**Kick-off: palletizing robot for sack lines**

Our integration customers load jute sacks of coffee, grain and cocoa by hand. They want a four-axis palletizing robot arm, with its pedestal and a sack gripper, that serves conveyors and pallets standing anywhere round it. We plan 600 a year.

**Work**
- Payload 250 kg, gripper included, at a reach of 3.15 m. Some customers will fit their own gripper.
- Our gripper takes one sack of up to 1,000 N by its top. Sacks are up to 200 mm thick, stay level, and are only turned about the vertical.
- Stacks rise to 2.0 m above the platform; the middles of their sacks lie 1.5 to 2.1 m from the robot's axis. A sack must pass over its finished neighbours in the top layer.
- Every direction round the robot must be reachable.
- Swing and arm movements of at least 85°/s; turning the sack at 200°/s or more.
- If power or air fails, the arm must not sink and the sack must not drop.

**Place**
- It stands on the cell's steel platform, which can be welded to. Its foot and plugs may take up 1,250 x 1,100 mm; higher up, the robot may swing out over this area.
- Robot, pedestal and gripper together may weigh 2,400 kg.
- Indoors, in fibre and grain dust, on two shifts.

**Connections**
- Tool face to ISO 9409-1-160-6-M10.
- The control cabinet stands apart. It supplies 400 V three-phase for the motors and 24 V. Compressed air comes at 6 bar. All lines arrive along the floor.

**Cost**
- €35,000 for arm, pedestal and gripper, without the cabinet.

Processes and suppliers are open. Please show holding torques at full payload in the worst position, not only at mid-reach.

**Design reasoning**

**What the load does at full stretch**

The links are 1,280 mm (lower arm) and 1,350 mm (upper arm). The shoulder stands 300 mm ahead of the main axis and the flange 260 mm ahead of the wrist. If the angle between the arms may open to 160°, the reach is 300 + 2,590 + 260 = 3,150 mm.

- The payload alone tips the robot with 250 × 9.81 × 3.15 = 7.7 kN m. With the arm I estimate 16 kN m.
- The upper arm must hold about 4,600 N m: 250 × 9.81 × 1.35 = 3,310 for the payload, the rest for wrist and arm.
- The lower arm would have to hold about 8,600 N m (estimate).

The stack height settles the pedestal. The wrist is 250 mm above the flange, and the gripper reaches 281 mm below it. At 2.1 m from the axis, with the upper arm raised 20°, a sack's top reaches 2.00 m if the robot stands on the platform. Nothing is left for lifting over a neighbour. A 300 mm pedestal gives 2.30 m, so a 200 mm sack clears by about 100 mm, and by 80 mm at 1.5 m.

**Keeping weight off the lower arm**

| Choice | Taken | Rejected, and why |
|---|---|---|
| Upper arm's drive | Motor at the shoulder; a 525 mm crank, and a parallel rod to an equally long tail on the upper arm | Motor and reducer at the elbow: the lower arm's drive would also have to hold the upper arm's torque, up to 4,860 + 4,600 = 9,460 N m against its 5,380 |
| Balancing | Spring balancer | Counterweight 0.5 m behind the shoulder: (8,600 − 5,380)/(9.81 × 0.5) = 660 kg, which breaks the 2,400 kg limit |
| Level flange | Two more parallelograms with tube rods | Chain inside the arm: a 40 mm wheel radius at the slim tip means 775/0.04 = 19 kN, against 5 kN in a rod |
| Arms | Cored ductile-iron castings | Welded boxes: cutting, welding and stress relief on every arm, then the same boring. At 600 a year the cost aim favours patterns |

The balancer pulls with about 5 kN upright and 16.5 kN stretched out. With the arm 85° forward its lever is 266 mm, so it gives 16.5 × 0.266 = 4.4 kN m. The worst remainder, about 4,860 N m, comes near 60°. Both shoulder drives can therefore be the same, which also serves the cost aim.

**Four drives, three motors alike**

| Axis | Needs | Gives, rated / peak |
|---|---|---|
| 1, swing | No weight to hold. About 4,000 kg m² (estimate): the peak gives 3 rad/s² | 4,900 / 12,250 N m |
| 2, lower arm | 4,860 N m | 33 × 192 × 0.85 ≈ 5,380 / 13,380 N m |
| 3, upper arm | 4,600 N m | 5,380 / 13,380 N m |
| 4, tool | 250 kg over 1 × 1 m is 42 kg m²: rated torque gives 10 rad/s² | 430 / 1,300 N m |

At 95°/s the 192:1 reducers ask 3,040 rpm of motors that allow 3,200. Axis 1 has a hollow 37:1 reducer behind gears of 28 and 144 teeth, 190:1 in all; its motor stands beside the axis and leaves the middle to the cables. The reducers' own bearings carry frame, lower arm, crank and tool flange. The shoulder motors' brakes hold 45 × 192 = 8,640 N m, so neither arm sinks.

**Rods that never line up with their pivots**

Payload and wrist turn the wrist housing with about 775 N m. The upper levelling rod's pivots lie 360 mm ahead of and 293 mm above elbow and wrist. Its lever is then never under 152 mm, and its force stays below 775/0.152 = 5.1 kN. The 35/28 mm tube would buckle at 49 kN.

The crank has a harder case. At full reach its rod has a lever of only 525 × sin 20° = 180 mm, and holds 25 kN.

**A full circle with a hard stop**

A fixed 45 mm stop pin and the 44 mm nose that meets it would block 14° at their radius of 360 mm. The pin therefore tilts 10° to either side, and the frame reaches 180° both ways.

**Holding jute without air**

Eight air cylinders push 24 tines down and outward into the sack, in two opposed rows. The sack's weight draws them further out, and the valve stays where it is without current. If half the tines carry 1,000 N at 1.5 g, each sees 125 N. Across the tine that is 111 N × 58 mm / 21.2 mm³ = 305 MPa, which calls for hardened steel.

**How the pieces are made**

| Pieces | Material | Process, and what it asks |
|---|---|---|
| Base, frame, arms, crank, parallel rod, link, wrist housing | Ductile iron | Sand cast; 1.5° draft as a rule, 3 mm stock on seats, bores cut from outside |
| Gear covers | Aluminium A356 | Sand cast, turned |
| Shafts and pins | 42CrMo4 | Turned, bearing seats ground |
| Rod eyes; balancer ears | S355; 42CrMo4 | Forged, 5° draft; bored |
| Centre gear, pinion | 16MnCr5 | Hobbed, case-hardened, honed |
| Springs | Spring steel | Coiled, shot-peened |
| Pedestal | S235 | Laser or plasma cut, welded; seats milled afterwards |
| Base's sheet covers and connector plate | DC01 | Laser cut, powder coated |
| Finger brackets | S355 | Laser cut, bent |
| Gripper beam, claws, strippers | Aluminium 6063-T6 | Sawn extrusion and bar |
| Tines | Stainless 420 | Headed, hardened |
| Finger covers | ABS | Injection moulded |

Motors, reducers, bearings, seals, dampers, cylinders, valve and air swivel are bought.

**Cables through the middle, dust outside**

The lines enter a connector plate at the rear of the base. The harness lies in a slack loop, rises through a 120 mm tube in axis 1, then runs inside both arms. Between its clamps 1,880 mm share the 180° of twist, or 96° per metre. Lip seals, caps and grease rings close the pivots, a split brush closes the tube's foot, and foam gaskets close hatch and connector plate.

**Building and reaching it**

1. Bolt the axis 1 reducer and base under the frame, on a stand open below.
2. Join lower arm and crank, and lower them between the cheeks. Reducers, covers and motors follow from outside.
3. Add upper arm, parallel rod, wrist, levelling rods and balancer. Two screws jack the balancer to length.
4. Pull in the harness and close the base.
5. Set the robot on its pedestal and fit the gripper.

On site the cable loop is reached through two hand holes in the pedestal and a round cover under the base.

**Check against the brief**

| Target | Verdict |
|---|---|
| 250 kg at 3.15 m | Reach met, 3,150 mm. Axis 3's holding torque met, 4,600 of 5,380 N m; axis 2's met by estimate, 4,860 of 5,380 N m, to be confirmed once links are weighed and spring forces measured. The axis 1 bearing under 16 kN m and acceleration at full reach to be tested |
| 2.0 m stacks at 1.5 to 2.1 m | Met for a flat sack, 2.28 m at worst against 2.0 + 0.2 = 2.20 m; if a hanging sack sags more than 80 mm, the pedestal must grow |
| 1,000 N sack, kept level | Strength met by calculation: tines at a quarter of what hardened steel bears, levelling rods at 5.1 of 49 kN; grip in jute and level to be tested |
| Every direction | Met, ±180° |
| 85°/s; tool 200°/s | Swing met by motor speed, 95°/s. Lifting an arm at 85°/s takes up to 4,860 × 1.48/0.85 = 8.5 kW from a 5.2 kW motor: check its torque curve at 2,720 rpm. Tool's 200°/s met, 2,700 of 2,980 rpm rated; its 240°/s, which asks 3,240 rpm, and cycle heating to be tested |
| Arm and sack held on failure | Arm met by the brakes, 8,640 against 4,860 N m; tines' grip in jute to be tested |
| 1,250 × 1,100 mm | Met, about 1,120 × 950 over pedestal, base and power plug; frame and arms swing out above |
| 2,400 kg | Met, 2,010 kg by estimate |
| Tool face, 400 V, 24 V, 6 bar | Met: six M10 on 160 mm; sockets for all lines on the connector plate |
| Dust, two shifts | To be tested; life of reducers, bearings and springs to be calculated. Grain dust can explode: customers must name any zone, for which no electrical part is specified yet |
| €35,000 | Not costed until castings and drives are quoted. Cast links, three equal motors and no output encoders serve it |

**Weak spots still open**
- Axis 2 has only a tenth of its rated torque in hand. Heavier castings would call for stronger balancer springs.
- At full reach, axis 3's peak torque would put 13,380/0.18 = 74 kN into the parallel rod. The controller must limit torque there.
- The parallel rod runs well beside the crank's disc. I estimate 135 MPa at the crank's worst corner.
- The upper arm's cable outlet sees about 100 MPa by estimate. For both, the iron's grade must be chosen by fatigue and peak load.
- A hit at speed bends the stop pin, which is then replaced. That it stops the arm's 0.5 × 4,000 × 1.66² = 5.5 kJ has yet to be proved by sum and trial.
- The levelling rods have no adjuster, so the fixture that holds them while their eyes are bored sets the flange's level; its tolerance must still be fixed.

design.py (build123d, millimetres) builds the pieces and their assembly, and ends with product, the parts list, where each made piece names the folder of its shop programs. Its other words: bodies: what moves as one, the first standing still; joins: how the copies of a body hold; joints: a tree, each at 0 in the pose drawn; stops: copies that meet at the end of a range; loops: pins that close a linkage; couples: gears, screws, belts and cables; followers: pushed along until they touch; springs: their two ends; order: each copy with the way it comes from, and how far; show: about six seconds of the product at work; stands: false if it is held, hung or bolted down; mounted: what a wall, door or bench holds; pushed: stays until it is moved on; bends: pressed aside as the other moves; carries: the load of its use; yearly: how many are made in a year; spec: the ratings, loads, sizes and flows of such a product; drives: what moves each axis; tools: tool points with their payload; unit: two parts of one bought reducer or screw; harnesses: wires and cables with their ends, holds and runs, cut to length. Part 1 of 4:

FILE: design.py
"""Four-axis palletizing robot, 3.15 m and 250 kg, on a pedestal and with a sack gripper.

Each link is drawn in the robot's own directions: x forward, y to its left, z up.
"""
import math
from collections import namedtuple
from functools import cache

from build123d import *


# ---------------------------------------------------------------- pose, ranges and linkage
AXIS_1, AXIS_2, AXIS_3, AXIS_4 = 104, -21, 12, -20
RANGES = {"axis 1": (-180, 180), "axis 2": (-42, 85), "axis 3": (-20, 120), "axis 4": (-300, 300)}
SHOULDER_X, SHOULDER_Z = 300, 815
LOWER_ARM, UPPER_ARM, CRANK = 1280, 1350, 525
TOOL_X, TOOL_Z = 260, -250
REAR_PIVOT, FRONT_PIVOT = (-456, 188), (360, 293)  # of the levelling rods, from shoulder, elbow and wrist
BALANCER_PIVOT = (25, 265)  # from the shoulder
ROD_Y, LOWER_ROD_Y, UPPER_ROD_Y, BALANCER_Y = 35, -360, -160, 275  # the lower rod passes outside the gear cover's screws and plug
EYE_STANDOFF = 40  # from the face that carries a pin to the middle of its eye

# ---------------------------------------------------------------- castings
DRAFT, STOCK = 1.5, 3
PEDESTAL_H = 300
FOOT_H, RIM_Z, NECK_Z, NECK_R = 70, 6, 225, 235
BOX_BACK, BOX_FRONT, BOX_HALF, BOX_H = -545, -285, 385, 180
HATCH_X, LAND = -412, 2  # both gaskets lie on milled lands of this height
EARTH_X, EARTH_Y, EARTH_Z = -356, -290, 130  # earth boss in the connector box
DECK_Z, DECK_TOP, DECK_R, PAD_Z = 395, 470, 300, 490
CHEEK_IN, CHEEK_DISH, CHEEK_OUT, COVER_R = 215, 278, 310, 215
LIFT_LEFT, LIFT_RIGHT, LIFT_Z = 395, -347, 432  # lugs for the fork-lift pockets
LIFT_X, STOP_X = (-135, 115), (-100, 100)
OUTPUT_Y = 170  # output faces of the shoulder reducers
LEG_RIGHT, LEG_GAP, LEG_DISH, CRANK_IN = -120, (-55, 95), (-88, 130), -128
HUB_Y, EAR_IN, EAR_OUT = 110, 115, 160  # elbow
TIP_Y, FORK_IN, FORK_OUT = 60, 65, 120  # wrist pivot
LUG_IN, LUG_OUT = 36, 70  # forks of the parallel rod, from its middle
LINK_IN, LINK_MID, LINK_OUT = -175, -225, -272
BARREL_R, BARREL_LOW, BARREL_TOP = 120, -185, -105
ARM_WALL, BEAM_WALL = 14, 11
OUTLET_FLOOR, OUTLET_SIDE, OUTLET_TAPER = 22, 18, (970, 1100)  # the upper arm's walls round its cable outlet
MODULE, PINION_TEETH, WHEEL_TEETH = 3, 28, 144  # first stage of axis 1
MOTOR_1 = Vector(MODULE * (PINION_TEETH + WHEEL_TEETH) / 2, 0).rotate(Axis.Z, 127)
STOP_R, STOP_Z, STOP_MOUTH, STOP_D, STOP_TILT, STOP_PIVOT = 360, 42, 150, 45, 10, 20
FOOT_PLAN = [(-270, -365, 60), (200, -325, 100), (360, -130, 120), (360, 130, 120), (200, 325, 100), (-270, 365, 60)]
FEET = [[(x, s * y) for x, y in pair] for s in (1, -1) for pair in ([(-245, 378), (-175, 378)], [(190, 375), (250, 338)])]
LOWER_CLAMPS, UPPER_CLAMPS = [(45, 470), (10, 930)], [(350, 170), (960, 85)]  # harness clamps in the arms
LOWER_CLAMP_Y, UPPER_CLAMP_Y, CLAMP_GRIP = 60, 45, 10
CABLE_WAYS, CABLE_WAY_EDGE = {1: [(250, 462, 36), (320, 462, 36)], -1: [(180, 545, 30), (225, 545, 30)]}, 6  # through the left and the right cheek
HOSE_LUG_X, HOSE_LUG_Y, HOSE_LUG_Z = -92, 86, 1066  # two lugs behind the lower arm, for a hose bracket
OVERRUN, DAMPER_H, SMALL_DAMPER_H = 2, 55, 65  # degrees past a range's end at which its damper is met
TOP_SEAT_RISE = 5  # the upper damper of axis 3 is met a degree sooner, well before the upper arm reaches the wrist's valves
LUG_BACK, LUG_RISE = 190, 12  # the balancer's lug on the frame: its inner face, and how far its boss rises toward the eye
# At each axis's zero a gauge pin passes two reamed holes, one in either link; on axis 4 a gauge bridge joins them
GAUGE_D, GAUGE_1, GAUGE_2, GAUGE_3, GAUGE_4 = 8, (-57, 335), (76, 228), (-250, -40), -30

# Sections of the sculpted links: place along the link, back, front, right side, left side, crown, corner radius
LOWER_ARM_ROWS = [(-20, -70, 146, -117, 165, 34, 18), (100, -70, 182, -117, 165, 45, 18), (220, -62, 210, -120, 163, 55, 20),
                  (340, -56, 214, -148, 160, 58, 22), (600, -52, 190, -152, 157, 52, 22), (950, -68, 135, -154, 156, 36, 22),
                  (1130, -78, 98, -155, 155, 16, 18), (1280, -79, 79, -155, 155, 5, 12)]
UPPER_ARM_ROWS = [(-370, 70, 135, -45, 70, 3, 16), (-290, 60, 238, -62, 80, 3, 24), (-200, 50, 306, -78, 84, 4, 26),
                  (-130, 46, 318, -85, 86, 4, 26), (0, 44, 311, -88, 88, 4, 26), (150, 48, 297, -86, 86, 4, 26),
                  (350, 60, 270, -80, 80, 4, 24), (550, 72, 235, -74, 74, 4, 22), (750, 55, 194, -69, 69, 4, 20),
                  (950, 20, 149, -65, 65, 3, 20), (1200, -29, 92, -60, 60, 3, 18), (1350, -52, 52, -56, 56, 3, 16)]
KEEL_ROWS = [(-525, -40, 54, -30, 100, 3, 10), (-440, 5, 118, -45, 103, 3, 14), (-340, 22, 156, -72, 105, 3, 18),
             (-200, 25, 160, -100, 106, 3, 18), (-100, 4, 158, -106, 106, 3, 18), (0, -45, 152, -106, 106, 3, 18),
             (100, 22, 142, -105, 105, 3, 18), (200, 50, 126, -100, 100, 3, 18), (290, 72, 112, -72, 72, 3, 14)]
CRANK_ROWS = [(-525, -54, 54, -31, 101, 5, 10), (-460, -68, 50, -40, 100, 5, 12), (-405, -82, 43, -92, 99, 5, 12), (-325, -109, 23, -163, 91, 5, 14),
              (-260, -134, 4, -163, 64, 5, 14), (-190, -162, -20, -163, 0, 5, 14), (-130, -186, -40, -163, -42, 5, 14), (-60, -198, -66, -163, -76, 5, 12),
              (0, -188, -90, -163, -104, 2, 10), (60, -152, -100, -163, -133, 2, 8)]
CRANK_HOLLOW_ROWS = [(-385, -70, 20, -82, 79, 3, 10), (-325, -91, 5, -138, 72, 3, 10), (-260, -115, -15, -145, 42, 3, 10),
                     (-190, -143, -45, -145, -24, 3, 10), (-135, -163, -118, -143, -62, 3, 10)]
CRANK_PARTING, CRANK_RIDGE = -146, 17  # the beam is widest so far from its right side
CRANK_RECESS, CRANK_BOSS_Y, CRANK_BOSS_TOP = 151, -202, 18  # room for the lower arm's hub; boss that meets the upper damper

# ---------------------------------------------------------------- bought drives, by their catalogue sizes
Motor = namedtuple("Motor", "side length pilot circle bolt shaft reach shoulder key seal")
MAIN_MOTOR, WRIST_MOTOR = Motor(174, 250, 130, 200, 12, 32, 70, 23, 10, (140, 3)), Motor(128, 200, 110, 145, 8, 22, 50, 13, 6, (114, 2.5))
MOTOR_FLANGE, MOTOR_CAP, SOCKET_BACK, MOTOR_EYES = 16, 45, 24, (90, 150)  # the main motors have two M8 threads for lifting eyes
# rows: for each of the carrier's three posts, the circles of its output screws and their angles from its middle
Reducer = namedtuple("Reducer", "output length spigot pilot flange seat circle bolt count cranks planet sun rows output_bolt groove")
MAIN_GEAR = Reducer(288, 96, 80, 328, 370, (92, 117), 348, 12, 24, 181, 130, 50, {240: (-19.5, -6.5, 6.5, 19.5), 190: (8, -8)}, 16, 85)
WRIST_GEAR = Reducer(166, 55, 60, 190, 222, (25, 40), 206, 8, 12, 100, 64, 35, {128: (-18, 0, 18)}, 10, 48)
WRIST_OUTPUT_DEPTH = 20  # the threads for the tool flange are blind, and keep the grease in
OUTPUT_DOWEL_D, OUTPUT_DOWEL_IN, OUTPUT_DOWEL_OUT = 20, 22, 18  # 18 M16 hold 21 to 31 kN m by friction alone, and the dowel keeps the zero beyond that
RING_D, RING_CIRCLE, RING_BOLTS, RING_PILOT = 530, 496, 24, 460  # case of the axis 1 reducer
OUTPUT_SEAL, SPIGOT_SEAL, RING_SEAL = (262, 3), (90, 3), (468, 3)  # O-rings in the reducers' faces: bore, cord
PILOT_CORD, PILOT_GROOVE_DEPTH, PILOT_GROOVE_W = 2.65, 2, 3.6  # O-rings round pilots
NECK_CIRCLE, NECK_BOLTS, NECK_PILOT = 360, 12, 300
WHEEL_Z, WHEEL_W, WHEEL_BORE, WHEEL_CIRCLE = 415, 22, 156, 180
COVER_H, COVER_T, COVER_PILOT, COVER_CIRCLE, COVER_BOLTS, PLUG_CIRCLE = 35, 14, 374, 402, 12, 322
TUBE_Z, TUBE_CIRCLE, TUBE_PILOT, TUBE_GROOVE_Z = 476, 158, 136, -18
FLANGE_D, FLANGE_T, TOOL_CIRCLE, TOOL_PILOT = 200, 25, 160, 100  # ISO 9409-1-160-6-M10

# ---------------------------------------------------------------- balancer, measured down from its upper eye
BALANCER_D, BALANCER_WALL, BALANCER_BORE, BALANCER_TOP, BALANCER_END = 220, 5, 210.5, 72, 700  # the bore is honed
BALANCER_SHORTEST, PISTON_TOP, PISTON_T, GUIDE_T, SPRING_FLOOR = 1014, 97, 25, 8, 695
# 5 kN upright, 16.5 kN stretched out; the shot-peened wire runs between 210 and 700 MPa. The springs are greased, the outer wound right-handed and the inner left.
Coil = namedtuple("Coil", "wire outer coils free")
OUTER_SPRING, INNER_SPRING = Coil(20, 200, 4.8, 338), Coil(15, 148, 6.2, 317)
SPRING_LAND, SPRING_HUB, SPRING_STEP = 158.5, 116.5, 8  # each spring is centred within 0.75 at both ends, and has 5 or more to its neighbours
CAP_THREAD, GLAND_D, GLAND_PILOT, GLAND_T, GLAND_FLOOR = 214, 144, 102, 18, 701
BUSH_D, BUSH_L, GUIDE_RING_W, GUIDE_RING_T = 90, 50, 15, 1.5

# ---------------------------------------------------------------- eyes of the levelling rods and ears of the balancer
EYE_D, EYE_W, EYE_PUNCH, FORGE_DRAFT, FORGE_STOCK = 90, 44, 46, 5, 1.5
EYE_BORE, EYE_BEARING_W, EYE_SHOULDER, EYE_SEAL_W, THRUST_T = 62, 20, 55, 7, 3  # for spherical roller bearing 22206
CIRCLIP_D, CIRCLIP_W = 65, 2.15  # groove DIN 472, bore 62
EYE_NECK, EYE_BUTT, EYE_END = 90, 94, 120  # from the pivot to the weld's bevel, to the tube, and to the end of the spigot in it
EAR_NECK, EAR_FACE, EAR_END, EAR_COLLAR, EAR_THREAD, THREAD_RELIEF = 52, 66, 91, 80, 64, 4
LOWER_ROD_D, UPPER_ROD_D, ROD_BORE = 40, 35, 28

# ---------------------------------------------------------------- pedestal, covers and gripper
FLOOR_T, TOP_T, SEAT_T, SIDE_T, SIDE_Y = 20, 30, 28, 12, 400  # the top plate is milled to SEAT_T under the feet
POST_H, WEB_LEG, FLOOR_HOLE, TOP_HOLE = PEDESTAL_H - FLOOR_T - SEAT_T, 425, 400, 440
RIB_X, ANCHOR_X = (-440, -165, 110, 385), (-520, -380, -230, 40, 320)
SHEET_T, PANEL_T, GUARD_T, STANDOFF_H, BOARD_T = 2, 3, 4, 14, 1.6
FOAM_T, GASKET_T = 3, 2  # a gasket as cut, and drawn down on its spacers
SOCKETS = {"Signal": (-190, 25), "Tool": (40, 16), "Air": (270, 16)}  # place along the connector plate, thread
MEASURING_X, MEASURING_SIZE, BRAKE_X, BRAKE_SIZE, BUTTON_X, BATTERY_X = -75, (150, 90), -272, (110, 80), (-36, -12, 12, 36), 85
POWER_X, POWER_H, HOOD_H = 180, 28, 56  # heavy-duty connector, size 24B
LOCK_WASHER_T, LUG_T = 0.7, 1
EDGE_BREAK = 0.4  # on cut edges that a hand meets
SWIVEL_H, HUB_H, BEAM_L, BEAM_W, BEAM_H, BEAM_BOLTS = 22, 138, 710, 80, 40, ((-42, 42), (-26, 26))
FINGER_X, FINGER_SLOPE, FINGER_STROKE = (135, 199, 263, 327), 27, 60
FINGER_BOLTS, CYLINDER_BOLTS, FOOT_BOLTS = (62, 136), (42, 116), (-24, 24)
FINGER_HALF, SOLE_TIP, STRIPPER_L, STRIPPER_H = 27, 264, 34, 14
CLAW_W, CLAW_H, CLAW_T, CLAW_PLAY = 40, 28, 12, 0.5
TINE_D, TINE_L, TINE_POINT, TINE_HEAD, TINE_HEAD_T, TINE_Y, TINE_Z = 6, 104, 15, 9, 3, (-12, 0, 12), 7
SERVICE_HOLE, SERVICE_CIRCLE, SERVICE_D = 360, 388, 412  # the cover under the harness loop passes the pedestal's opening
CLAMP_H = {"big": 60, "arm": 45, "branch": 35, "tall": 75}
STAY_W, STAY_DROP = 25, 180  # behind the plugs of a shoulder motor, from its side to the cable's clamp
GALLERY_D, GALLERY_Y, HUB_PORT_X = 9, (-8, 8), 58  # air ways in the beam, for tines out and tines in

# ---------------------------------------------------------------- fits and threads
HEAVY, TIGHT, SNUG, EASY, FREE = 0.09, 0.06, 0.01, -0.04, -0.15  # on the shaft: shrunk, pressed, bearing seat, pilot, large pilot
DOWEL_GRIP = 0.03  # a hole that keeps its dowel is reamed so much under size
PITCH = {3: 0.5, 4: 0.7, 5: 0.8, 6: 1, 8: 1.25, 10: 1.5, 12: 1.75, 16: 2, 20: 2.5, 24: 3}
CLEAR = {3: 3.4, 4: 4.5, 5: 5.5, 6: 6.6, 8: 9, 10: 11, 12: 13.5, 16: 17.5, 20: 22, 24: 26}
SUNK_HEAD = {12: (26.9, 8)}  # ISO 10642: head, key


# ================================================================ where the links stand
BASE = Pos(0, 0, PEDESTAL_H) * Rot(0, 0, 90)
FRAME = BASE * Rot(0, 0, AXIS_1)
SHOULDER = FRAME * Pos(SHOULDER_X, 0, SHOULDER_Z)
LOWER = SHOULDER * Rot(0, AXIS_2, 0)
CRANKED = SHOULDER * Rot(0, AXIS_3, 0)
ELBOW = LOWER * Pos(0, 0, LOWER_ARM) * Rot(0, -AXIS_2, 0)
UPPER = ELBOW * Rot(0, AXIS_3, 0)
WRIST = UPPER * Pos(UPPER_ARM, 0, 0) * Rot(0, -AXIS_3, 0)
TOOL = WRIST * Pos(TOOL_X, 0, TOOL_Z) * Rot(0, 0, AXIS_4)
PARALLEL = CRANKED * Pos(-CRANK, ROD_Y, 0) * Rot(0, AXIS_2 - AXIS_3, 0)
LOWER_ROD = SHOULDER * Pos(REAR_PIVOT[0], LOWER_ROD_Y, REAR_PIVOT[1]) * Rot(0, AXIS_2, 0)
UPPER_ROD = ELBOW * Pos(FRONT_PIVOT[0], UPPER_ROD_Y, FRONT_PIVOT[1]) * Rot(0, AXIS_3 + 90, 0)
PULL = Vector(0, 0, LOWER_ARM).rotate(Axis.Y, AXIS_2) - Vector(BALANCER_PIVOT[0], 0, BALANCER_PIVOT[1])
DRAWBAR = SHOULDER * Pos(BALANCER_PIVOT[0], BALANCER_Y, BALANCER_PIVOT[1]) * Rot(0, math.degrees(math.atan2(PULL.X, PULL.Z)), 0)
BALANCER = DRAWBAR * Pos(0, 0, PULL.length)


# ================================================================ shaping helpers
LOW = (Align.CENTER, Align.CENTER, Align.MIN)


def up(z, x=0, y=0):
    """A place on a face that looks up; down, left and right do likewise."""
    return Pos(x, y, z)


def down(z, x=0, y=0):
    return Pos(x, y, z) * Rot(180, 0, 0)


def left(y, x=0, z=0):
    return Pos(x, y, z) * Rot(-90, 0, 0)


def right(y, x=0, z=0):
    return Pos(x, y, z) * Rot(90, 0, 0)


def outward(r, angle=0):
    return Rot(0, 0, angle) * Pos(r, 0, 0) * Rot(0, 90, 0)


def both(y, x=0, z=0):
    return [left(y, x, z), right(-y, x, z)]


def ring(circle, count, start=0):
    return [Rot(0, 0, start + 360 * k / count) * Pos(circle / 2, 0, 0) for k in range(count)]


def grid(xs, ys):
    return [Pos(x, y, 0) for x in xs for y in ys]


def on(*levels):
    """Every place of each level, set on every place of the level before."""
    places = [Location()]
    for level in levels:
        places = [a * b for a in places for b in (level if isinstance(level, list) else [level])]
    return places


def corners(x0, x1, y0, y1, r):
    return [(x0 + r, y0 + r, r), (x1 - r, y0 + r, r), (x1 - r, y1 - r, r), (x0 + r, y1 - r, r)]


def outline(discs):
    """The face inside a belt that runs anticlockwise round circles (x, y, r); a negative r makes a hollow."""
    if len(discs) == 1:
        x, y, r = discs[0]
        return Face(Wire.make_circle(r, Plane((x, y, 0))))
    spans = []
    for (x0, y0, r0), (x1, y1, r1) in zip(discs, discs[1:] + discs[:1]):
        turn = math.atan2(y1 - y0, x1 - x0) - math.acos((r0 - r1) / math.hypot(x1 - x0, y1 - y0))
        out = Vector(math.cos(turn), math.sin(turn))
        spans.append((Vector(x0, y0) + out * r0, Vector(x1, y1) + out * r1))
    edges = []
    for (a, b), (c, _) in zip(spans, spans[1:] + spans[:1]):
        edges += [Edge.make_line(a, b), Edge.make_tangent_arc(b, b - a, c)]
    return Face(Wire(edges))


def boss(discs, z0, z1, edge=0, lean=DRAFT):
    """An outline in plan, drawn with draft from z0 to z1, where its edge is rounded."""
    way = Vector(0, 0, z1 - z0).normalized()
    with BuildPart() as part:
        extrude(Pos(0, 0, z0) * outline(discs), abs(z1 - z0), dir=way)
        if lean:
            draft(part.faces().sort_by(Axis.Z)[1:-1], Plane((0, 0, z0), z_dir=way), lean)
        if edge:
            fillet(part.faces().sort_by(Axis((0, 0, 0), way))[-1].edges(), edge)
    return part.part


def slab(discs, y0, y1, edge=0, lean=DRAFT):
    """An outline seen from the side (x, z, r), drawn with draft from y0 to y1."""
    return Plane.XZ * boss(discs, -y0, -y1, edge, lean)


def parted(discs, y0, y1, edge=0, parting=0, lean=DRAFT):
    """A side outline that is drawn both ways from the mould's parting."""
    return slab(discs, parting, y0, edge, lean) + slab(discs, parting, y1, edge, lean)


def blend(part, shapes, radius):
    """Adds to a casting, with a fillet where the two meet."""
    whole = (part.part + shapes).solid()
    add(whole.fillet(radius, new_edges(part.part, *(shapes if isinstance(shapes, list) else [shapes]), combined=whole)), mode=Mode.REPLACE)


def evenly(rows, first, last, count):
    """Rows at even steps, on curves that pass through the given ones without overshoot."""
    rates = [[(v - u) / (b[0] - a[0]) for u, v in zip(a, b)] for a, b in zip(rows, rows[1:])]
    slopes = [rates[0], *([2 * p * q / (p + q) if p * q > 0 else 0 for p, q in zip(a, b)] for a, b in zip(rates, rates[1:])), rates[-1]]
    for i in range(count):
        s = first + (last - first) * i / (count - 1)
        k = max(j for j, row in enumerate(rows[:-1]) if row[0] <= s)
        h = rows[k + 1][0] - rows[k][0]
        t = (s - rows[k][0]) / h
        yield [(1 + 2 * t) * (1 - t) ** 2 * a + t * (1 - t) ** 2 * h * p + t * t * (3 - 2 * t) * b + t * t * (t - 1) * h * q
               for a, b, p, q in zip(rows[k], rows[k + 1], slopes[k], slopes[k + 1])]


def beam(rows, upright=False, wall=0, span=None, count=22, ridge_in=0):
    """A smooth link through six-sided sections, ridged along the parting; with wall, the room inside it."""
    sections = []
    for s, back, front, y0, y1, crown, r in evenly(rows, *(span or (rows[0][0], rows[-1][0])), count):
        back, front, y0, y1, r = back + wall, front - wall, y0 + wall, y1 - wall, max(r - wall, 6)
        ridge = y0 + ridge_in if ridge_in else 0
        lean = 0.03 * max(y1 - ridge, ridge - y0)
        points = [(back, ridge), (back + lean, y0), (front - crown, y0), (front, ridge), (front - crown, y1), (back + lean, y1)]
        face = Face(Wire.make_polygon(points))
        face = face.fillet_2d(r, [v for v in face.vertices() if abs(v.Y - ridge) > 1])
        plane = Plane.XY.offset(s) if upright else Plane((s, 0, 0), x_dir=(0, 0, 1), z_dir=(-1, 0, 0))
        sections.append(plane * face.outer_wire())
    return Solid.make_loft(sections)


# What the machines take from a piece. Each feature stands on places whose z looks out of the finished face.
Facing = namedtuple("Facing", "places d inner", defaults=[0])
Pad = namedtuple("Pad", "places length width")
# rough: the hole that is there before; start: depth of its mouth; sealed: an O-ring is pushed into it
Seat = namedtuple("Seat", "places d depth rough start sealed", defaults=[0, False])
Drilled = namedtuple("Drilled", "places d depth kind", defaults=["drill"])  # drill, start (before milling), ream, mill ream, flat, or sink (flat, on the gantry)
Tapped = namedtuple("Tapped", "places d depth pitch", defaults=[None])
Undercut = namedtuple("Undercut", "places d depth width")  # a groove in a seat; depth: of its lower side
LEAD_IN, SEAL_LEAD, SEAL_SLOPE = 0.8, 3.5, math.tan(math.radians(20))  # the long one for O-rings, ISO 3601-2


def pilot_drill(hole):
    """Diameter and depth of the hole that is drilled before tapping or reaming."""
    if isinstance(hole, Drilled):
        return round(hole.d) - (0.5 if hole.d > 13 else 0.2), hole.depth + (0.6 if hole.kind == "mill ream" else 0.04)
    pitch = hole.pitch or PITCH[hole.d]
    return {8: 6.8, 12: 10.2}.get(hole.d, hole.d - pitch), hole.depth + 2 * pitch


def spun(points):
    return Solid.revolve(Face(Wire.make_polygon([(r, 0, z) for r, z in points])), 360, Axis.Z)


def rod(d, z0, z1, bore=0):
    return spun([(bore / 2, z0), (d / 2, z0), (d / 2, z1), (bore / 2, z1)])


def pilot_groove(d, z):
    return rod(d + 1, z - PILOT_GROOVE_W / 2, z + PILOT_GROOVE_W / 2, d - 2 * PILOT_GROOVE_DEPTH)


def cutter(cut):
    if isinstance(cut, Pad):
        return Solid.make_box(cut.length, cut.width, STOCK + 1, Plane((-cut.length / 2, -cut.width / 2, 0)))
    r = cut.d / 2
    if isinstance(cut, Facing):
        return rod(cut.d, 0, STOCK + 1)
    if isinstance(cut, Undercut):
        return rod(cut.d, -cut.depth, cut.width - cut.depth)
    if isinstance(cut, Seat):
        mouth, (lead, slope) = -cut.start, (SEAL_LEAD, SEAL_SLOPE) if cut.sealed else (LEAD_IN, 1)
        return spun([(0, mouth + 0.2), (r + (lead + 0.2) * slope, mouth + 0.2), (r, mouth - lead), (r, -cut.depth), (0, -cut.depth)])
    if isinstance(cut, Tapped) or "ream" in cut.kind:
        d, depth = pilot_drill(cut)
        return spun([(0, 1), (r, 1), (r, -cut.depth), (d / 2, -cut.depth), (d / 2, -depth), (0, -depth - 0.3 * d)])
    return spun([(0, 1), (r, 1), (r, -cut.depth), (0, -cut.depth - (cut.kind not in ("flat", "sink")) * 0.6 * r)])


def machine(cuts):
    """Takes the listed features from the part that is being built."""
    if cuts:
        add([place * cutter(cut) for cut in cuts for place in on(cut.places)], mode=Mode.SUBTRACT, clean=False)


# A turned piece: steps (diameter, length) and cones (diameter, length, diameter) from z = start upward,
# threads (diameter, pitch, from z, to z, male), and roots (z, radius) of loaded shoulders.
Turned = namedtuple("Turned", "start outside inside threads edge roots groove", defaults=[(), (), 1, (), None])
Groove = namedtuple("Groove", "d middle width depth")  # cut into diameter d; a negative depth in a bore


def contour(start, steps, edge, way):
    """Radius and z along one side of a turned piece, every proud corner chamfered; way is 1 outside and -1 inside."""
    points, z, ends = [], start, [(step[0], step[::2][-1]) for step in steps]
    for k, (d, length, *cone) in enumerate(steps):
        r = d / 2
        c0, c1 = (0 if cone else edge if not 0 <= j < len(steps) else max(0, min(edge, way * (d - ends[j][j < k]) / 4)) for j in (k - 1, k + 1))
        points += [(r - way * c0, z), (r, z + c0)] if c0 else [(r, z)]
        z += length
        points += [(r, z - c1), (r - way * c1, z)] if c1 else [(ends[k][1] / 2, z)]
    return list(dict.fromkeys(points))


def groove_ring(groove):
    d, middle, width, depth = groove
    low, high = sorted((d - 2 * depth, d + math.copysign(1, depth)))
    return rod(high, middle - width / 2, middle + width / 2, low)


def contours(piece):
    return contour(piece.start, piece.outside, piece.edge, 1), contour(piece.start, piece.inside, min(piece.edge, 1), -1)


def turned(piece, cuts=()):
    outside, inside = contours(piece)
    with BuildPart() as part:
        with BuildSketch(Plane.XZ) as section:
            Polygon(*outside, *(inside[::-1] or [(0, outside[-1][1]), (0, piece.start)]), align=None)
            for z, radius in piece.roots:
                fillet(section.vertices().filter_by_position(Axis.Y, z - 0.1, z + 0.1).sort_by(Axis.X)[0], radius)
        revolve()
        if piece.groove:
            add(groove_ring(piece.groove), mode=Mode.SUBTRACT)
        machine(cuts)
    return part.part


# A sheet piece: legs (length, face drawn from x = 0) and the bends between them (angle, from y, to y).
Sheet = namedtuple("Sheet", "t legs bends radius", defaults=[(), 0])


def blank(discs, *holes):
    """A flat outline with round holes, given as (places, diameter)."""
    with BuildSketch() as sketch:
        add(outline(discs) if len(discs[0]) == 3 else Face(Wire.make_polygon(discs)))
        for places, d in holes:
            with Locations(*on(places)):
                Circle(d / 2, mode=Mode.SUBTRACT)
    return sketch.face()


def strip(length, y0, y1):
    return [(0, y0), (length, y0), (length, y1), (0, y1)]


def leg_places(sheet):
    places = [Location()]
    for (length, _), (angle, _, _) in zip(sheet.legs, sheet.bends):
        centre = sheet.t + sheet.radius if angle > 0 else -sheet.radius
        places.append(places[-1] * Pos(length, 0, centre) * Rot(0, -angle, 0) * Pos(0, 0, -centre))
    return places


def folded(sheet, cuts=()):
    with BuildPart() as part:
        for place, (_, face) in zip(leg_places(sheet), sheet.legs):
            extrude(place * face, sheet.t, dir=place.z_axis.direction)
        for place, (length, _), (angle, y0, y1) in zip(leg_places(sheet), sheet.legs, sheet.bends):
            end = Face(Wire.make_polygon([(length, y0, 0), (length, y1, 0), (length, y1, sheet.t), (length, y0, sheet.t)]))
            hinge = right(0, length, sheet.t + sheet.radius) if angle > 0 else left(0, length, -sheet.radius)
            revolve(place * end, (place * hinge).z_axis, abs(angle))
        machine(cuts)
    return part.part


def toothed(teeth, backlash=0.15):
    """The outline of an involute spur gear, 20 degrees, with a tooth on +x."""
    pitch_r = MODULE * teeth / 2
    base_r, root_r, tip_r = pitch_r * math.cos(math.radians(20)), pitch_r - 1.25 * MODULE, pitch_r + MODULE

    def flank(r, side, k):
        unrolled = lambda radius: math.tan(a := math.acos(min(base_r / radius, 1))) - a
        half = (math.pi * MODULE / 2 - backlash) / (2 * pitch_r) + unrolled(pitch_r) - unrolled(r)
        return Vector(r, 0).rotate(Axis.Z, 360 * k / teeth + side * math.degrees(half))

    low, edges = max(base_r, root_r), []
    for k in range(teeth):
        for side in (-1, 1):
            edges.append(Edge.make_three_point_arc(*(flank(r, side, k) for r in (low, (low + tip_r) / 2, tip_r))))
            if low > root_r:
                edges.append(Edge.make_line(flank(root_r, side, k), flank(low, side, k)))
        edges += [Edge.make_line(flank(tip_r, -1, k), flank(tip_r, 1, k)), Edge.make_line(flank(root_r, 1, k), flank(root_r, -1, k + 1))]
    return Face(Wire(edges))


# ================================================================ the castings as they leave the sand
def damper_seat(angle, face):
    """The frame's seat for a small damper that this face of the lower arm or crank meets at that angle."""
    return Pos(SHOULDER_X, 0, SHOULDER_Z) * Rot(0, angle, 0) * face * down(SMALL_DAMPER_H)


REAR_DAMPER = damper_seat(RANGES["axis 2"][0] - OVERRUN, Pos(-60, 136, 205) * Rot(0, -90, 0))
TOP_DAMPER = damper_seat(RANGES["axis 3"][1] + OVERRUN, up(CRANK_BOSS_TOP, -268, -186)) * up(TOP_SEAT_RISE)
DECK_DAMPER = up(536, 90, -140)


@cache
def base_skin():
    with BuildPart() as part:
        add(boss(FOOT_PLAN, RIM_Z, FOOT_H, 14, 4))
        with BuildSketch(Plane.XZ) as dome:
            Polygon((0, 40), (338, 40), (312, 142), (NECK_R + 2, 172), (NECK_R, NECK_Z + STOCK), (0, NECK_Z + STOCK), align=None)
            fillet([v for v in dome.vertices() if 100 < v.Y < 200], 28)
        revolve()
        blend(part, boss(corners(BOX_BACK, BOX_FRONT, -BOX_HALF, BOX_HALF, 12), RIM_Z, BOX_H, 4), 12)
        blend(part, boss(corners(-330, -150, -110, 110, 25), 30, BOX_H - 3, 18, 5), 12)  # cable tunnel
        blend(part, [boss([(0.6 * x, 0.6 * y, 30), (0.86 * x, 0.86 * y, 24)], 50, 108, 12, 8) for (x, y), _ in FEET[1::2]], 12)  # ribs to the front feet
        blend(part, boss(corners(-78, 78, STOP_R - 136, STOP_R + 54, 46), 50, STOP_MOUTH, 6, 2), 12)  # socket of the stop pin
        add([boss([(x, y, 30) for x, y in pair], RIM_Z, -STOCK) for pair in FEET])
        add(boss(corners(HATCH_X - 111, HATCH_X + 111, -369, 369, 8), BOX_H - 6, BOX_H + LAND + STOCK))  # lands of the gaskets
        add(boss(corners(BOX_BACK - LAND - STOCK, BOX_BACK + 20, -368, 368, 2), RIM_Z, BOX_H - 5, lean=0))
    return part.part


def stop_pocket():
    """Open below, so that dirt falls through."""
    plan = corners(-42, 42, STOP_R - 27, STOP_R + 27, 5)
    return boss(plan, STOP_MOUTH, -30) + boss(plan, STOP_MOUTH, STOP_MOUTH + 35)


@cache
def base_core():
    with BuildPart() as part:
        with BuildSketch(Plane.XZ) as dome:
            Polygon((0, RIM_Z), (318, RIM_Z), (290, 122), (212, 152), (210, NECK_Z - 35), (145, NECK_Z - 35), (143, NECK_Z + 40), (0, NECK_Z + 40), align=None)
            fillet([v for v in dome.vertices() if v.Y > 100 and v.X > 200], 10)
        revolve()
        add(boss(corners(BOX_BACK + 22, BOX_FRONT - 20, 22 - BOX_HALF, BOX_HALF - 22, 14), RIM_Z + 14, BOX_H - 16, 6))
        add(boss(corners(BOX_BACK + 42, BOX_FRONT - 40, 44 - BOX_HALF, BOX_HALF - 44, 16), 120, BOX_H + 40))  # hatch
        add(boss(corners(BOX_BACK - 50, BOX_BACK + 40, -335, 335, 10), 36, BOX_H - 28))  # window behind the connector plate
        add(boss(corners(-350, -170, -88, 88, 15), RIM_Z + 18, BOX_H - 24, 12))
        add(boss([(-200, -265, 55), (170, -235, 60), (360, -110, 80), (360, 110, 80), (170, 235, 60), (-200, 265, 55)], RIM_Z, FOOT_H - 22, 8))
        add(boss([(EARTH_X, EARTH_Y, 17), (BOX_FRONT - 10, EARTH_Y, 12)], RIM_Z, EARTH_Z + STOCK), mode=Mode.SUBTRACT)
    return part.part


def deck_hollows():
    """Rooms of the centre gear, the cable tube and the pinion."""
    return [boss([(0, 0, 226)], DECK_Z - 10, DECK_TOP - 20, 6), boss([(0, 0, 65)], DECK_Z, PAD_Z + 10, lean=0),
            boss([(MOTOR_1.X, MOTOR_1.Y, 61)], PAD_Z + 10, DECK_Z + 14, 6)]


def cheek_hollow(s):
    """The dish and the reducer's seat inside the left (s = 1) or the right cheek."""
    floor = [(62, 480, 16), (160, 452, 16), (365, 467, 32)]
    dish = {1: [(305, 782, 222), (514, SHOULDER_Z, 12), (SHOULDER_X, SHOULDER_Z, -198), (84, 745, 14), (62, 650, 14)],
            -1: [(SHOULDER_X, SHOULDER_Z, 228), (-80, 1003, 26), (-280, 660, -328)]}[s]
    lug = [slab([(SHOULDER_X + REAR_PIVOT[0], SHOULDER_Z + REAR_PIVOT[1], 30), (-80, 1003, 24)], -205, FRAME_PIN.position.Y + PIN_BACKS[0], 8)] * (s < 0)
    return [slab(floor + dish, s * 205, s * CHEEK_DISH, 8) - slab([(SHOULDER_X, SHOULDER_Z, 197)], s * 280, s * 200), slab([(SHOULDER_X, SHOULDER_Z, 169)], s * 200, s * 237), *lug]


def cable_way(s):
    """The opening through a cheek, with a rounded mouth on either side."""
    inner, outer, rim = CHEEK_DISH - 0.3, CHEEK_OUT - 3.7, [(x, z, r + CABLE_WAY_EDGE + 3) for x, z, r in CABLE_WAYS[s]]
    with BuildPart() as part:
        add(slab(CABLE_WAYS[s], s * (outer + 2), s * 205))
        blend(part, [slab(rim, s * (outer + 10), s * outer), slab(rim, s * 200, s * inner)], CABLE_WAY_EDGE)
    return part.part


@cache
def frame_casting():
    lug_x, lug_z = SHOULDER_X + REAR_PIVOT[0], SHOULDER_Z + REAR_PIVOT[1]
    eye_x, eye_z = SHOULDER_X + BALANCER_PIVOT[0], SHOULDER_Z + BALANCER_PIVOT[1]
    left_cheek = [(45, 432, 25), (365, 467, 60), (305, 782, 250), (-5, 735, -45), (45, 655, 25)]
    right_cheek = [(45, 432, 25), (365, 467, 60), (SHOULDER_X, SHOULDER_Z, 255), (lug_x, lug_z, 56), (-280, 660, -300)]
    with BuildPart() as part:
        add(boss([(0, 0, DECK_R), (385, -235, 50), (385, 235, 50)], DECK_Z + 5, DECK_TOP, 16, 3))
        add(boss([(0, 0, 272)], DECK_Z + 10, DECK_Z - STOCK))
        add(boss(corners(MOTOR_1.X - 98, MOTOR_1.X + 98, MOTOR_1.Y - 98, MOTOR_1.Y + 98, 28), DECK_Z + 6, PAD_Z + STOCK))
        add(boss([(0, 0, 92)], DECK_TOP - 10, DECK_TOP + 6 + STOCK))
        add(slab([(x, LIFT_Z, 30) for x in LIFT_X], 240, LIFT_LEFT, 6))
        add(slab([(x, LIFT_Z, 30) for x in STOP_X], -240, LIFT_RIGHT, 4))
        blend(part, slab(left_cheek, CHEEK_IN, CHEEK_OUT - 4, 18), 8)
        blend(part, slab(right_cheek, -CHEEK_IN, 4 - CHEEK_OUT, 18), 3)
        add([slab([(SHOULDER_X, SHOULDER_Z, COVER_R - 2)], s * (CHEEK_OUT - 30), s * (CHEEK_OUT + STOCK)) for s in (1, -1)])
        add(slab([(lug_x, lug_z, 33)], 20 - CHEEK_OUT, FRAME_PIN.position.Y - STOCK))
        add(slab([(eye_x - 70, 1008, 14), (eye_x + 70, 1000, 14), (eye_x + 20, eye_z + 20, 26), (eye_x - 20, eye_z + 20, 26)],
                 LUG_BACK, BALANCER_Y - EYE_STANDOFF - 3, 4, lean=0))  # the raw frame stands on this lug's flat top for its first cut
        add(slab([(eye_x, eye_z, 42)], 220, BALANCER_Y - EYE_STANDOFF + LUG_RISE + STOCK))
        add(slab([(412, 440, 18), (452, 535, 12)], -CHEEK_IN - 20, CHEEK_IN + 20, lean=0))  # front lip
        add(boss(corners(405, 495, -62, 62, 10), 530, 570, 4))  # seat of the axis 2 damper
        # hollows
        add(deck_hollows(), mode=Mode.SUBTRACT)
        add(slab(corners(277, 388, 424, DECK_TOP + 30, 10), -CHEEK_IN, CHEEK_IN, lean=0), mode=Mode.SUBTRACT)  # trough
        for s in (1, -1):
            add(cheek_hollow(s), mode=Mode.SUBTRACT)
            for r, y0, y1 in ((161, 270, 230), (185, 320, 265)):
                add(slab([(SHOULDER_X, SHOULDER_Z, r)], s * y0, s * y1), mode=Mode.SUBTRACT)
            add(slab(corners(530, 560, 850, 925, 14), s * (CHEEK_OUT + 5), s * 288, 5, 4), mode=Mode.SUBTRACT)  # lifting pocket
        add([cable_way(1), cable_way(-1)], mode=Mode.SUBTRACT)
        add([slab([(*a, 7), (*b, 7)], -282, -244, 3) for a, b in (((140, 912), (-75, 990)), ((116, 846), (-20, 860)))])  # ribs behind the rear lug
        # seats of the end dampers
        for seat, x0, x1, rise, s in ((REAR_DAMPER, -52, 32, 0, 1), (TOP_DAMPER, -32, 62, TOP_SEAT_RISE, -1)):
            side, root = corners(x0, x1, -52 - rise, 0, 5), seat.position.Y - s * CHEEK_IN
            add([seat * slab(side, root, s * 31, 4, lean=0), seat * slab(side, root, root - s * 60, 3)])
        plinth = DECK_TOP - DECK_DAMPER.position.Z
        add(DECK_DAMPER * (slab(corners(-62, 62, plinth - 12, 0, 6), 46, -144, lean=0) - slab(corners(-44, 44, plinth - 30, -24, 10), 50, -138)))
    return part.part


@cache
def lower_arm_skin():
    with BuildPart() as part:
        add(beam(LOWER_ARM_ROWS, upright=True, count=28))
        add(parted([(0, LOWER_ARM, 86)], -EAR_OUT - STOCK, EAR_OUT + STOCK, 10))
        add(slab([(0, 0, 162)], 0, OUTPUT_Y + STOCK, 8))
        add(slab([(0, 0, 138)], 0, LEG_RIGHT - STOCK, 8))
        add(parted(corners(-73, -45, 892, 954, 6), -86, 70, 3))  # seat of the damper, and a bare pad beside it
        add(parted(corners(HOSE_LUG_X, -55, HOSE_LUG_Z - 22, HOSE_LUG_Z + 22, 10), -HOSE_LUG_Y - 18, HOSE_LUG_Y + 18, 4))
    return part.part


@cache
def lower_arm_core():
    with BuildPart() as part:
        add(beam(LOWER_ARM_ROWS, upright=True, wall=ARM_WALL, span=(270, 1094), count=12))
        add(parted([(-190, -190, 20), (230, -190, 20), (230, 30, 30), (185, 95, -30), (150, 290, 30), (-10, 290, 25), (-70, 278, -28), (-190, 230, 20)], *LEG_GAP, 16))
        add(parted(corners(-150, 170, 1120, 1420, 30), -EAR_IN, EAR_IN, 16))
        add(parted(corners(-140, 60, 1035, 1200, 35), -70, 70, 25))  # way of the harness
        add(parted([(0, 0, 112), (50, 240, 82)], *LEG_DISH, 16))  # the legs are dished
        add(Pos(0, 0, 625) * Rot(0, -90, 60) * boss([(0, 0, 58)], 0, 150, lean=0))  # hand hole
        add(parted([(0, LOWER_ARM, 45)], -200, 200))
        add(slab([(0, 0, 39)], 60, 210))
        add(slab([(0, 0, 66)], -40, -160))
        add([slab([(x, z, 20)], 160, LOWER_CLAMP_Y) for x, z in LOWER_CLAMPS], mode=Mode.SUBTRACT)
    return part.part


@cache
def upper_arm_skin():
    with BuildPart() as part:
        add(beam(UPPER_ARM_ROWS, count=32))
        blend(part, beam(KEEL_ROWS, count=18), 12)
        add(parted([(0, 0, 78)], -HUB_Y - STOCK, HUB_Y + STOCK, 8))
        blend(part, parted([(-CRANK, 0, 62)], ROD_Y - LUG_OUT - STOCK, ROD_Y + LUG_OUT + STOCK, 10), 12)
        add(parted([(UPPER_ARM, 0, 57)], -TIP_Y - STOCK, TIP_Y + STOCK, 8))
        blend(part, parted(corners(530, 620, 58, 100, 8), -62, 62, 5), 12)  # seat of the damper
    return part.part


def upper_arm_hollow(count=24):
    """The room in the beam. Floor and sides thicken toward the tip, and carry the wrist's twist past the cable outlet."""
    rows, (start, end) = [], OUTLET_TAPER
    for s, back, front, y0, y1, crown, r in evenly(UPPER_ARM_ROWS, -215, 1295, count):
        share = min(max((s - start) / (end - start), 0), 1)
        floor, side = share * (OUTLET_FLOOR - BEAM_WALL), share * (OUTLET_SIDE - BEAM_WALL)
        rows.append((s, back + floor, front, y0 + side, y1 - side, crown, r))
    return beam(rows, wall=BEAM_WALL, count=count)


@cache
def upper_arm_core():
    with BuildPart() as part:
        add(upper_arm_hollow())
        add(parted([(-18, 229, 36), (150, 211, 36)], -140, 140))
        add(parted([(443, 182, 35), (605, 154, 35)], -130, 130))
        add(parted([(-200, -100, 25), (150, -100, 25), (220, 110, 25), (-200, 110, 25)], -48, 48, 15))  # way of the harness
        add(parted([(-205, 200, 62), (-330, 305, 62)], -46, 46, 28))  # rear opening
        add(parted([(1110, 35, 30), (1150, -70, 30), (1240, -85, 30), (1210, 20, 30)], -36, 36, 20))  # cable outlet
        add(parted([(-300, 58, 24), (-115, 50, 24), (-90, 104, 24), (-300, 104, 24)], -60, 68, 14))
        add(parted([(-378, 88, 20), (-290, 60, 22), (-290, 113, 22), (-360, 108, 20)], -24, 76, 12))
        add([parted([(0, 0, 28)], -150, 150), parted([(UPPER_ARM, 0, 20.5)], -100, 100)])
        add([slab([(x, z, 18)], 90, UPPER_CLAMP_Y) for x, z in UPPER_CLAMPS], mode=Mode.SUBTRACT)
    return part.part


def fork_slot(discs):
    return slab(discs, ROD_Y - LUG_IN, ROD_Y + LUG_IN)


def tail_slot():
    return fork_slot([(-CRANK - 90, -90, 20), (-CRANK + 190, -90, 20), (-CRANK + 150, 10, 20), (-CRANK + 20, 125, 20), (-CRANK - 90, 125, 20)])


@cache
def crank_skin():
    """The beam wraps a third of the disc's rim, and a web carries its top into the disc."""
    with BuildPart() as part:
        add(beam(CRANK_ROWS, count=20, ridge_in=CRANK_RIDGE))
        add(parted([(0, 0, 172), (-250, 170, -130), (-262, -48, 44), (-150, -120, 44)], 4 - OUTPUT_Y, CRANK_IN, 4, CRANK_PARTING))
        add(slab([(0, 0, CRANK_RECESS)], 20, CRANK_IN - 1, 14), mode=Mode.SUBTRACT)
        add(slab(corners(-308, -206, -84, CRANK_BOSS_TOP, 14), CRANK_PARTING, CRANK_BOSS_Y, 4))
        add(slab([(0, 0, 144)], -160, -OUTPUT_Y - STOCK))
        add(slab([(0, 0, 62)], CRANK_IN - 5, CRANK_IN + 2 + STOCK))
        add(parted([(-CRANK, 0, 60)], ROD_Y - LUG_OUT - STOCK, ROD_Y + LUG_OUT + STOCK, 10, CRANK_ROWS[0][3] + CRANK_RIDGE + 2))
        add([slab([(0, 0, 37)], CRANK_PARTING + s * 30, CRANK_PARTING) for s in (1, -1)], mode=Mode.SUBTRACT)
    return part.part


@cache
def crank_core():
    slot = fork_slot([(-CRANK - 60, -70, 20), (-CRANK + 50, -70, 20), (-CRANK + 100, -45, -25), (-CRANK + 250, 65, 20), (-CRANK - 60, 80, 20)])
    return slot + beam(CRANK_HOLLOW_ROWS, count=9, ridge_in=40)


@cache
def parallel_rod_casting():
    side = [(0, 0, 60), (155, 115, -120), (155, LOWER_ARM - 115, -120), (0, LOWER_ARM, 60), (-155, LOWER_ARM - 115, -120), (-155, 115, -120)]
    with BuildPart() as part:
        add(parted(side, -26, 26, 7))
        for z in (0, LOWER_ARM):
            add(parted([(0, z, 50)], -28 - STOCK, 28 + STOCK))
        for s in (1, -1):
            add(slab([(0, 130, 20), (0, LOWER_ARM - 130, 20)], s * 27, s * 15, 5, 15), mode=Mode.SUBTRACT)
            add([slab([(0, z, 33.5)], s * 35, 0) for z in (0, LOWER_ARM)], mode=Mode.SUBTRACT)
    return part.part


@cache
def link_casting():
    rear_face, front_face = LOWER_ROD_Y + EYE_STANDOFF, UPPER_ROD_Y - EYE_STANDOFF
    with BuildPart() as part:
        add(parted([(0, 10, 72), (*FRONT_PIVOT, 42), (-90, 168, 122), (*REAR_PIVOT, 42)], LINK_MID - 16, LINK_MID + 20, 8, LINK_MID))
        blend(part, parted([(0, 0, 68)], LINK_OUT - STOCK, LINK_IN + STOCK, 10, LINK_MID), 12)
        add(parted([(*FRONT_PIVOT, 50)], LINK_MID - 32, front_face + STOCK, 6, LINK_MID))
        blend(part, parted([(*REAR_PIVOT, 50)], rear_face - STOCK, LINK_MID + 34, 6, LINK_MID), 6)
        for pocket in ([(-385, 195, 20), (-100, 35, 14), (-118, 248, 14)], [(78, 55, 14), (285, 272, 20), (2, 258, 14), (2, 100, 14)]):
            add(slab(pocket, LINK_MID + 21, LINK_MID, 6, 5), mode=Mode.SUBTRACT)
        add([slab(corners(-80, -32, 150, 194, 9), LINK_MID + s * 30, LINK_MID, lean=3) for s in (1, -1)], mode=Mode.SUBTRACT)
        add(slab([(*REAR_PIVOT, 15.5)], rear_face - STOCK, rear_face + 56), mode=Mode.SUBTRACT)
        add([slab([(0, 0, 36)], LINK_MID + s * 60, LINK_MID) for s in (1, -1)], mode=Mode.SUBTRACT)
    return part.part


def barrel_hollow():
    return boss([(TOOL_X, 0, 92)], BARREL_LOW - 10, BARREL_TOP - 30, 6) + boss([(TOOL_X, 0, 52)], BARREL_LOW, BARREL_TOP + 10, lean=0)


@cache
def wrist_casting():
    tower = [(0, 0, 58), (175, -120, 50), (285, -130, 40), (*FRONT_PIVOT, 46), (110, 85, -60)]
    with BuildPart() as part:
        add(boss([(TOOL_X, 0, BARREL_R)], BARREL_LOW - STOCK, BARREL_TOP - 12, 4))
        add(boss(corners(TOOL_X - 65, TOOL_X + 65, -62, 62, 8), BARREL_TOP - 20, BARREL_TOP + STOCK))
        add(boss(corners(TOOL_X + 100, TOOL_X + BARREL_R + 4, -16, 16, 2), BARREL_LOW + 12, BARREL_TOP - 22, lean=0))  # seat of the swivel's stay
        blend(part, slab(tower, -FORK_IN - 8, 4 - FORK_OUT, 10), 3)
        add(slab([(0, 0, 58), (175, -120, 50), (285, -125, 45)], FORK_IN + 8, FORK_OUT - 4, 10))
        add([slab([(0, 0, 62)], s * FORK_IN, s * (FORK_OUT + STOCK), 8) for s in (1, -1)])
        add(slab([(*FRONT_PIVOT, 53)], -FORK_IN - 8, -FORK_OUT - STOCK, 8))
        add(slab([(105, -95, 12), (175, -150, 12), (175, -122, 12)], -85, 85, lean=0))  # web between the arms
        add(barrel_hollow(), mode=Mode.SUBTRACT)
        add([slab([(0, 0, 33)], s * 130, s * 50) for s in (1, -1)], mode=Mode.SUBTRACT)
    return part.part


# ================================================================ hole patterns that two pieces share, for the most part
FOOT_HOLES = [Pos(x, y, 0) for pair in FEET for x, y in pair]
FOOT_CENTRES = [Pos((a[0] + b[0]) / 2, (a[1] + b[1]) / 2, 0) for a, b in FEET]
BASE_DOWELS = grid([-210], (-378, 378))
BOTTOM_HOLES = [Pos(x, s * y, 0) for s in (1, -1) for x, y in ((-334, 50), (-274, 250), (-90, 338), (110, 334), (320, 235), (456, 90))]
SERVICE_HOLES = ring(SERVICE_CIRCLE, 6)
HATCH = up(BOX_H + LAND, HATCH_X)
HATCH_HOLES = grid((-100, 100), range(-345, 346, 115)) + grid([0], (-354, 354))
PANEL = Pos(BOX_BACK - LAND, 0, RIM_Z) * Plane((0, 0, 88), x_dir=(0, -1, 0), z_dir=(-1, 0, 0)).location
PANEL_HOLES = grid(range(-351, 352, 117), (-69, 69))
GUARD_BOLTS = [(-490, 90), (-360, 90)]

GUARD_HOLES = [Pos(x, s * BOX_HALF, RIM_Z) * Rot(s * DRAFT, 0, 0) * side(0, 0, z) for s, side in ((1, left), (-1, right)) for x, z in GUARD_BOLTS]
RING_HOLES = ring(RING_CIRCLE, RING_BOLTS, 127 + 180 / RING_BOLTS)[1:-1]  # none under the pinion
NECK_HOLES = ring(NECK_CIRCLE, NECK_BOLTS, 15)
COVER_HOLES = ring(COVER_CIRCLE, COVER_BOLTS, 15)
PLUG_HOLES = ring(PLUG_CIRCLE, 2, 90)
TUBE_HOLES = ring(TUBE_CIRCLE, 4, 45)
WHEEL_HOLES = ring(WHEEL_CIRCLE, 6)
TOOL_HOLES, TOOL_DOWEL = ring(TOOL_CIRCLE, 6, 30), Pos(TOOL_CIRCLE / 2, 0, 0)
ANCHOR_HOLES = grid(ANCHOR_X, (-442, 442)) + grid([-540], (-170, 0, 170))
MOTOR_1_PAD = up(PAD_Z, MOTOR_1.X, MOTOR_1.Y)
FRAME_PIN = right(LOWER_ROD_Y + EYE_STANDOFF, SHOULDER_X + REAR_PIVOT[0], SHOULDER_Z + REAR_PIVOT[1])
BALANCER_PIN = left(BALANCER_Y - EYE_STANDOFF, SHOULDER_X + BALANCER_PIVOT[0], SHOULDER_Z + BALANCER_PIVOT[1])
REAR_PIN, FRONT_PIN = right(LOWER_ROD_Y + EYE_STANDOFF, *REAR_PIVOT), left(UPPER_ROD_Y - EYE_STANDOFF, *FRONT_PIVOT)
TOWER_PIN = right(UPPER_ROD_Y + EYE_STANDOFF, *FRONT_PIVOT)
BASE_CLAMP, DECK_CLAMP, WRIST_CLAMP = down(BOX_H - 24, -240), up(DECK_TOP, 150, 15), left(FORK_OUT - 4, 180, -140)
CHEEK_CLAMPS = [up(424, 300, 180) * Rot(0, 0, 100), up(424, 350, 180) * Rot(0, 0, 105), left(CHEEK_OUT - 4, 130, 495)]  # for the motors' cables
TALL_CLAMP = up(DECK_TOP, 235, -180) * Rot(0, 0, 75)
OUTPUT_DOWEL = ring(220, 1, 22)[0]
DECK_PLUG, RING_PLUG, GREASE_PLUGS = up(DECK_TOP - STOCK, -120, -150), Pos(213, 0, 260) * Rot(0, 90, 0), both(BARREL_R - 1, TOOL_X, -150)
EARTH = up(EARTH_Z, EARTH_X, EARTH_Y)
FRAME_DAMPER, ARM_DAMPER, TAIL_DAMPER = up(570, 450), down(58, 575), Pos(-73, -54, 923) * Rot(0, -90, 0)
SWIVEL_STAY = Pos(TOOL_X + BARREL_R + 4, 0, -150) * Rot(0, 90, 0)
ZERO_MARK, MARK_HOLES = up(BOX_H - 3, -272), grid([0], (-21, 21))
PIN_BACKS = (54, 129, 57, 47, BALANCER_Y - EYE_STANDOFF - LUG_BACK)  # from each pin's place to the face that its screw bears on
ELBOW_LOCK, WRIST_LOCK, LOCK_W, LOCK_DEPTH = -40, -32, 8.6, 4  # grooves in the arm's shafts, for dog-point screws
ELBOW_LOCKS = on(grid([0], (HUB_Y + ELBOW_LOCK, -HUB_Y - ELBOW_LOCK)), Rot(0, -115, 0))
WRIST_LOCKS = on(grid([UPPER_ARM], (TIP_Y + WRIST_LOCK, -TIP_Y - WRIST_LOCK)), Rot(0, 20, 0))
VALVE_BOLTS = [(345, 130), (360, 200)]


def motor_holes(motor):
    return ring(motor.circle, 4, 45)


def case_holes(gear):
    return ring(gear.circle, gear.count, 180 / gear.count)


def output_holes(gear):
    return [place for circle, angles in gear.rows.items() for angle in angles for place in ring(circle, 3, 60 + angle)]


def output_cuts(face):
    return [Tapped(on(face, output_holes(MAIN_GEAR)), MAIN_GEAR.output_bolt, 28), Drilled(face * OUTPUT_DOWEL, OUTPUT_DOWEL_D - DOWEL_GRIP, OUTPUT_DOWEL_IN + 1, "ream")]


def board_holes(size):
    return grid((5 - size[0] / 2, size[0] / 2 - 5), (5 - size[1] / 2, size[1] / 2 - 5))


def pin_seat(place, face, d=35, depth=42):
    return [Facing(place, face), Drilled(place * up(STOCK), 25, 80, "start"), Seat(place, d, depth, 25)]


def gauge_hole(place, depth):
    return Drilled(place, GAUGE_D, depth, "ream")


def clamp_cuts(places, side, seat):
    return [Drilled([left(side, x, z) for x, z in places], 15, side - seat - CLAMP_GRIP, "sink"),
            Drilled([left(seat + CLAMP_GRIP, x, z) for x, z in places], CLEAR[8], CLAMP_GRIP + 1)]


def fork_cuts():
    sides = [left(ROD_Y + LUG_OUT, -CRANK), right(ROD_Y - LUG_OUT, -CRANK)]
    return [Facing(sides, 110), Drilled(sides[0] * up(STOCK), 25, 150, "start"), Seat(sides, 50, LUG_OUT - LUG_IN + 2, 25)]


# ================================================================ machined castings
CHEEKS = both(CHEEK_OUT, SHOULDER_X, SHOULDER_Z)
PANEL_LAND = Pad(PANEL, 744, 180)
BASE_CUTS = [
    Facing(on(FOOT_CENTRES, down(0)), 136),
    Facing(up(NECK_Z), 2 * NECK_R + 6, 280), Seat(up(NECK_Z), NECK_PILOT, 10, 288), Pad(HATCH, 226, 744), PANEL_LAND,
    Facing(on(up(FOOT_H - 2), FOOT_HOLES), 46), Drilled(on(up(FOOT_H), FOOT_HOLES), CLEAR[24], 74),
    Drilled(on(up(NECK_Z), NECK_HOLES), CLEAR[16], 40), Facing(on(down(NECK_Z - 34), NECK_HOLES), 28),
    Drilled(on(down(0), BASE_DOWELS), 16, 26, "ream"), Drilled(left(STOP_R + 64, 0, STOP_Z), STOP_PIVOT - DOWEL_GRIP, 105, "ream"),
    Tapped(on(down(RIM_Z), BOTTOM_HOLES) + [EARTH], 6, 12), Tapped(on(HATCH, HATCH_HOLES), 6, 10), Tapped(on(PANEL, PANEL_HOLES), 6, 14),
    Tapped(GUARD_HOLES, 8, 14), Tapped(BASE_CLAMP, 8, 12), Facing(EARTH, 32), Tapped(on(ZERO_MARK, MARK_HOLES), 4, 8),
    gauge_hole(up(STOP_MOUTH, *GAUGE_1), 16),
]
FRAME_CUTS = [
    Facing(down(DECK_Z), 550, 444), Seat(down(DECK_Z), RING_PILOT, 10, 450),
    Facing(MOTOR_1_PAD, 262, 116), Seat(MOTOR_1_PAD, MAIN_MOTOR.pilot, 8, 120),
    Facing(up(TUBE_Z), 190, 124), Seat(up(TUBE_Z), TUBE_PILOT, 28, 130, sealed=True), Facing(DECK_PLUG, 38),
    Facing(CHEEKS, 2 * COVER_R + 2, 362), Facing(on(CHEEKS, up(-48)), 344, 330),
    Seat(CHEEKS, COVER_PILOT, 48, 366, sealed=True), Seat(CHEEKS, MAIN_GEAR.pilot, 75, 319, 48, sealed=True),
    *pin_seat(FRAME_PIN, 70), *pin_seat(BALANCER_PIN * up(LUG_RISE), 86, 50, 50),
    gauge_hole(up(LIFT_Z + 30, *GAUGE_1), 62), gauge_hole(Pos(SHOULDER_X, 0, SHOULDER_Z) * left(BALANCER_Y - EYE_STANDOFF, *GAUGE_2), 47),
    gauge_hole(Pos(SHOULDER_X, 0, SHOULDER_Z) * right(4 - CHEEK_OUT, *GAUGE_3), 30),
    Drilled(on(up(424), grid([335], (-130, 130))), 12, 26),  # drains
    Drilled(both(CHEEK_OUT - 4, 120, 558) + both(CHEEK_OUT - 4, 380, 560), 20, 32),
    Tapped(on(up(DECK_Z), RING_HOLES, down(0)) + on(MOTOR_1_PAD, motor_holes(MAIN_MOTOR)), 12, 23),
    Tapped(on(CHEEKS, up(-48), case_holes(MAIN_GEAR)), 12, 18),
    Tapped(on(CHEEKS, COVER_HOLES), 10, 22), Tapped([FRAME_DAMPER, DECK_DAMPER, REAR_DAMPER, TOP_DAMPER], 10, 19),
    Tapped(on(up(TUBE_Z), TUBE_HOLES), 6, 12), Tapped([DECK_CLAMP, *CHEEK_CLAMPS, TALL_CLAMP], 8, 12),
    Tapped([left(LIFT_LEFT, x, LIFT_Z) for x in LIFT_X], 24, 40), Tapped([right(LIFT_RIGHT, x, LIFT_Z) for x in STOP_X], 16, 29),
    Tapped(DECK_PLUG, 20, 24, 1.5), Drilled(up(DECK_Z + 16) * outward(DECK_R, 180), 5, 3),  # dimple over the zero mark
]
LOWER_ARM_CUTS = [
    Facing(left(OUTPUT_Y), 312, 66), Seat(left(OUTPUT_Y), MAIN_GEAR.spigot, 8, 72),
    Facing(right(LEG_RIGHT), 268, 120), Seat(right(LEG_RIGHT), 150, 24, 127),
    Facing(both(EAR_OUT, 0, LOWER_ARM), 162, 76), Seat(both(EAR_OUT, 0, LOWER_ARM), 100, 28, 81), Seat(both(EAR_OUT, 0, LOWER_ARM), 90, 47, 82, 28),
    Drilled(both(160, 90, 540) + both(160, -10, 540) + both(160, 50, 1000) + both(160, -30, 1000), 8, 28, "start"),  # tooling holes
    *output_cuts(left(OUTPUT_Y)),
    *clamp_cuts(LOWER_CLAMPS, 160, LOWER_CLAMP_Y), Tapped(TAIL_DAMPER, 10, 32), gauge_hole(left(164, *GAUGE_2), 16),
    Tapped([Pos(HOSE_LUG_X + 2, s * HOSE_LUG_Y, HOSE_LUG_Z) * Rot(0, -90, 0) for s in (1, -1)], 10, 20),
]
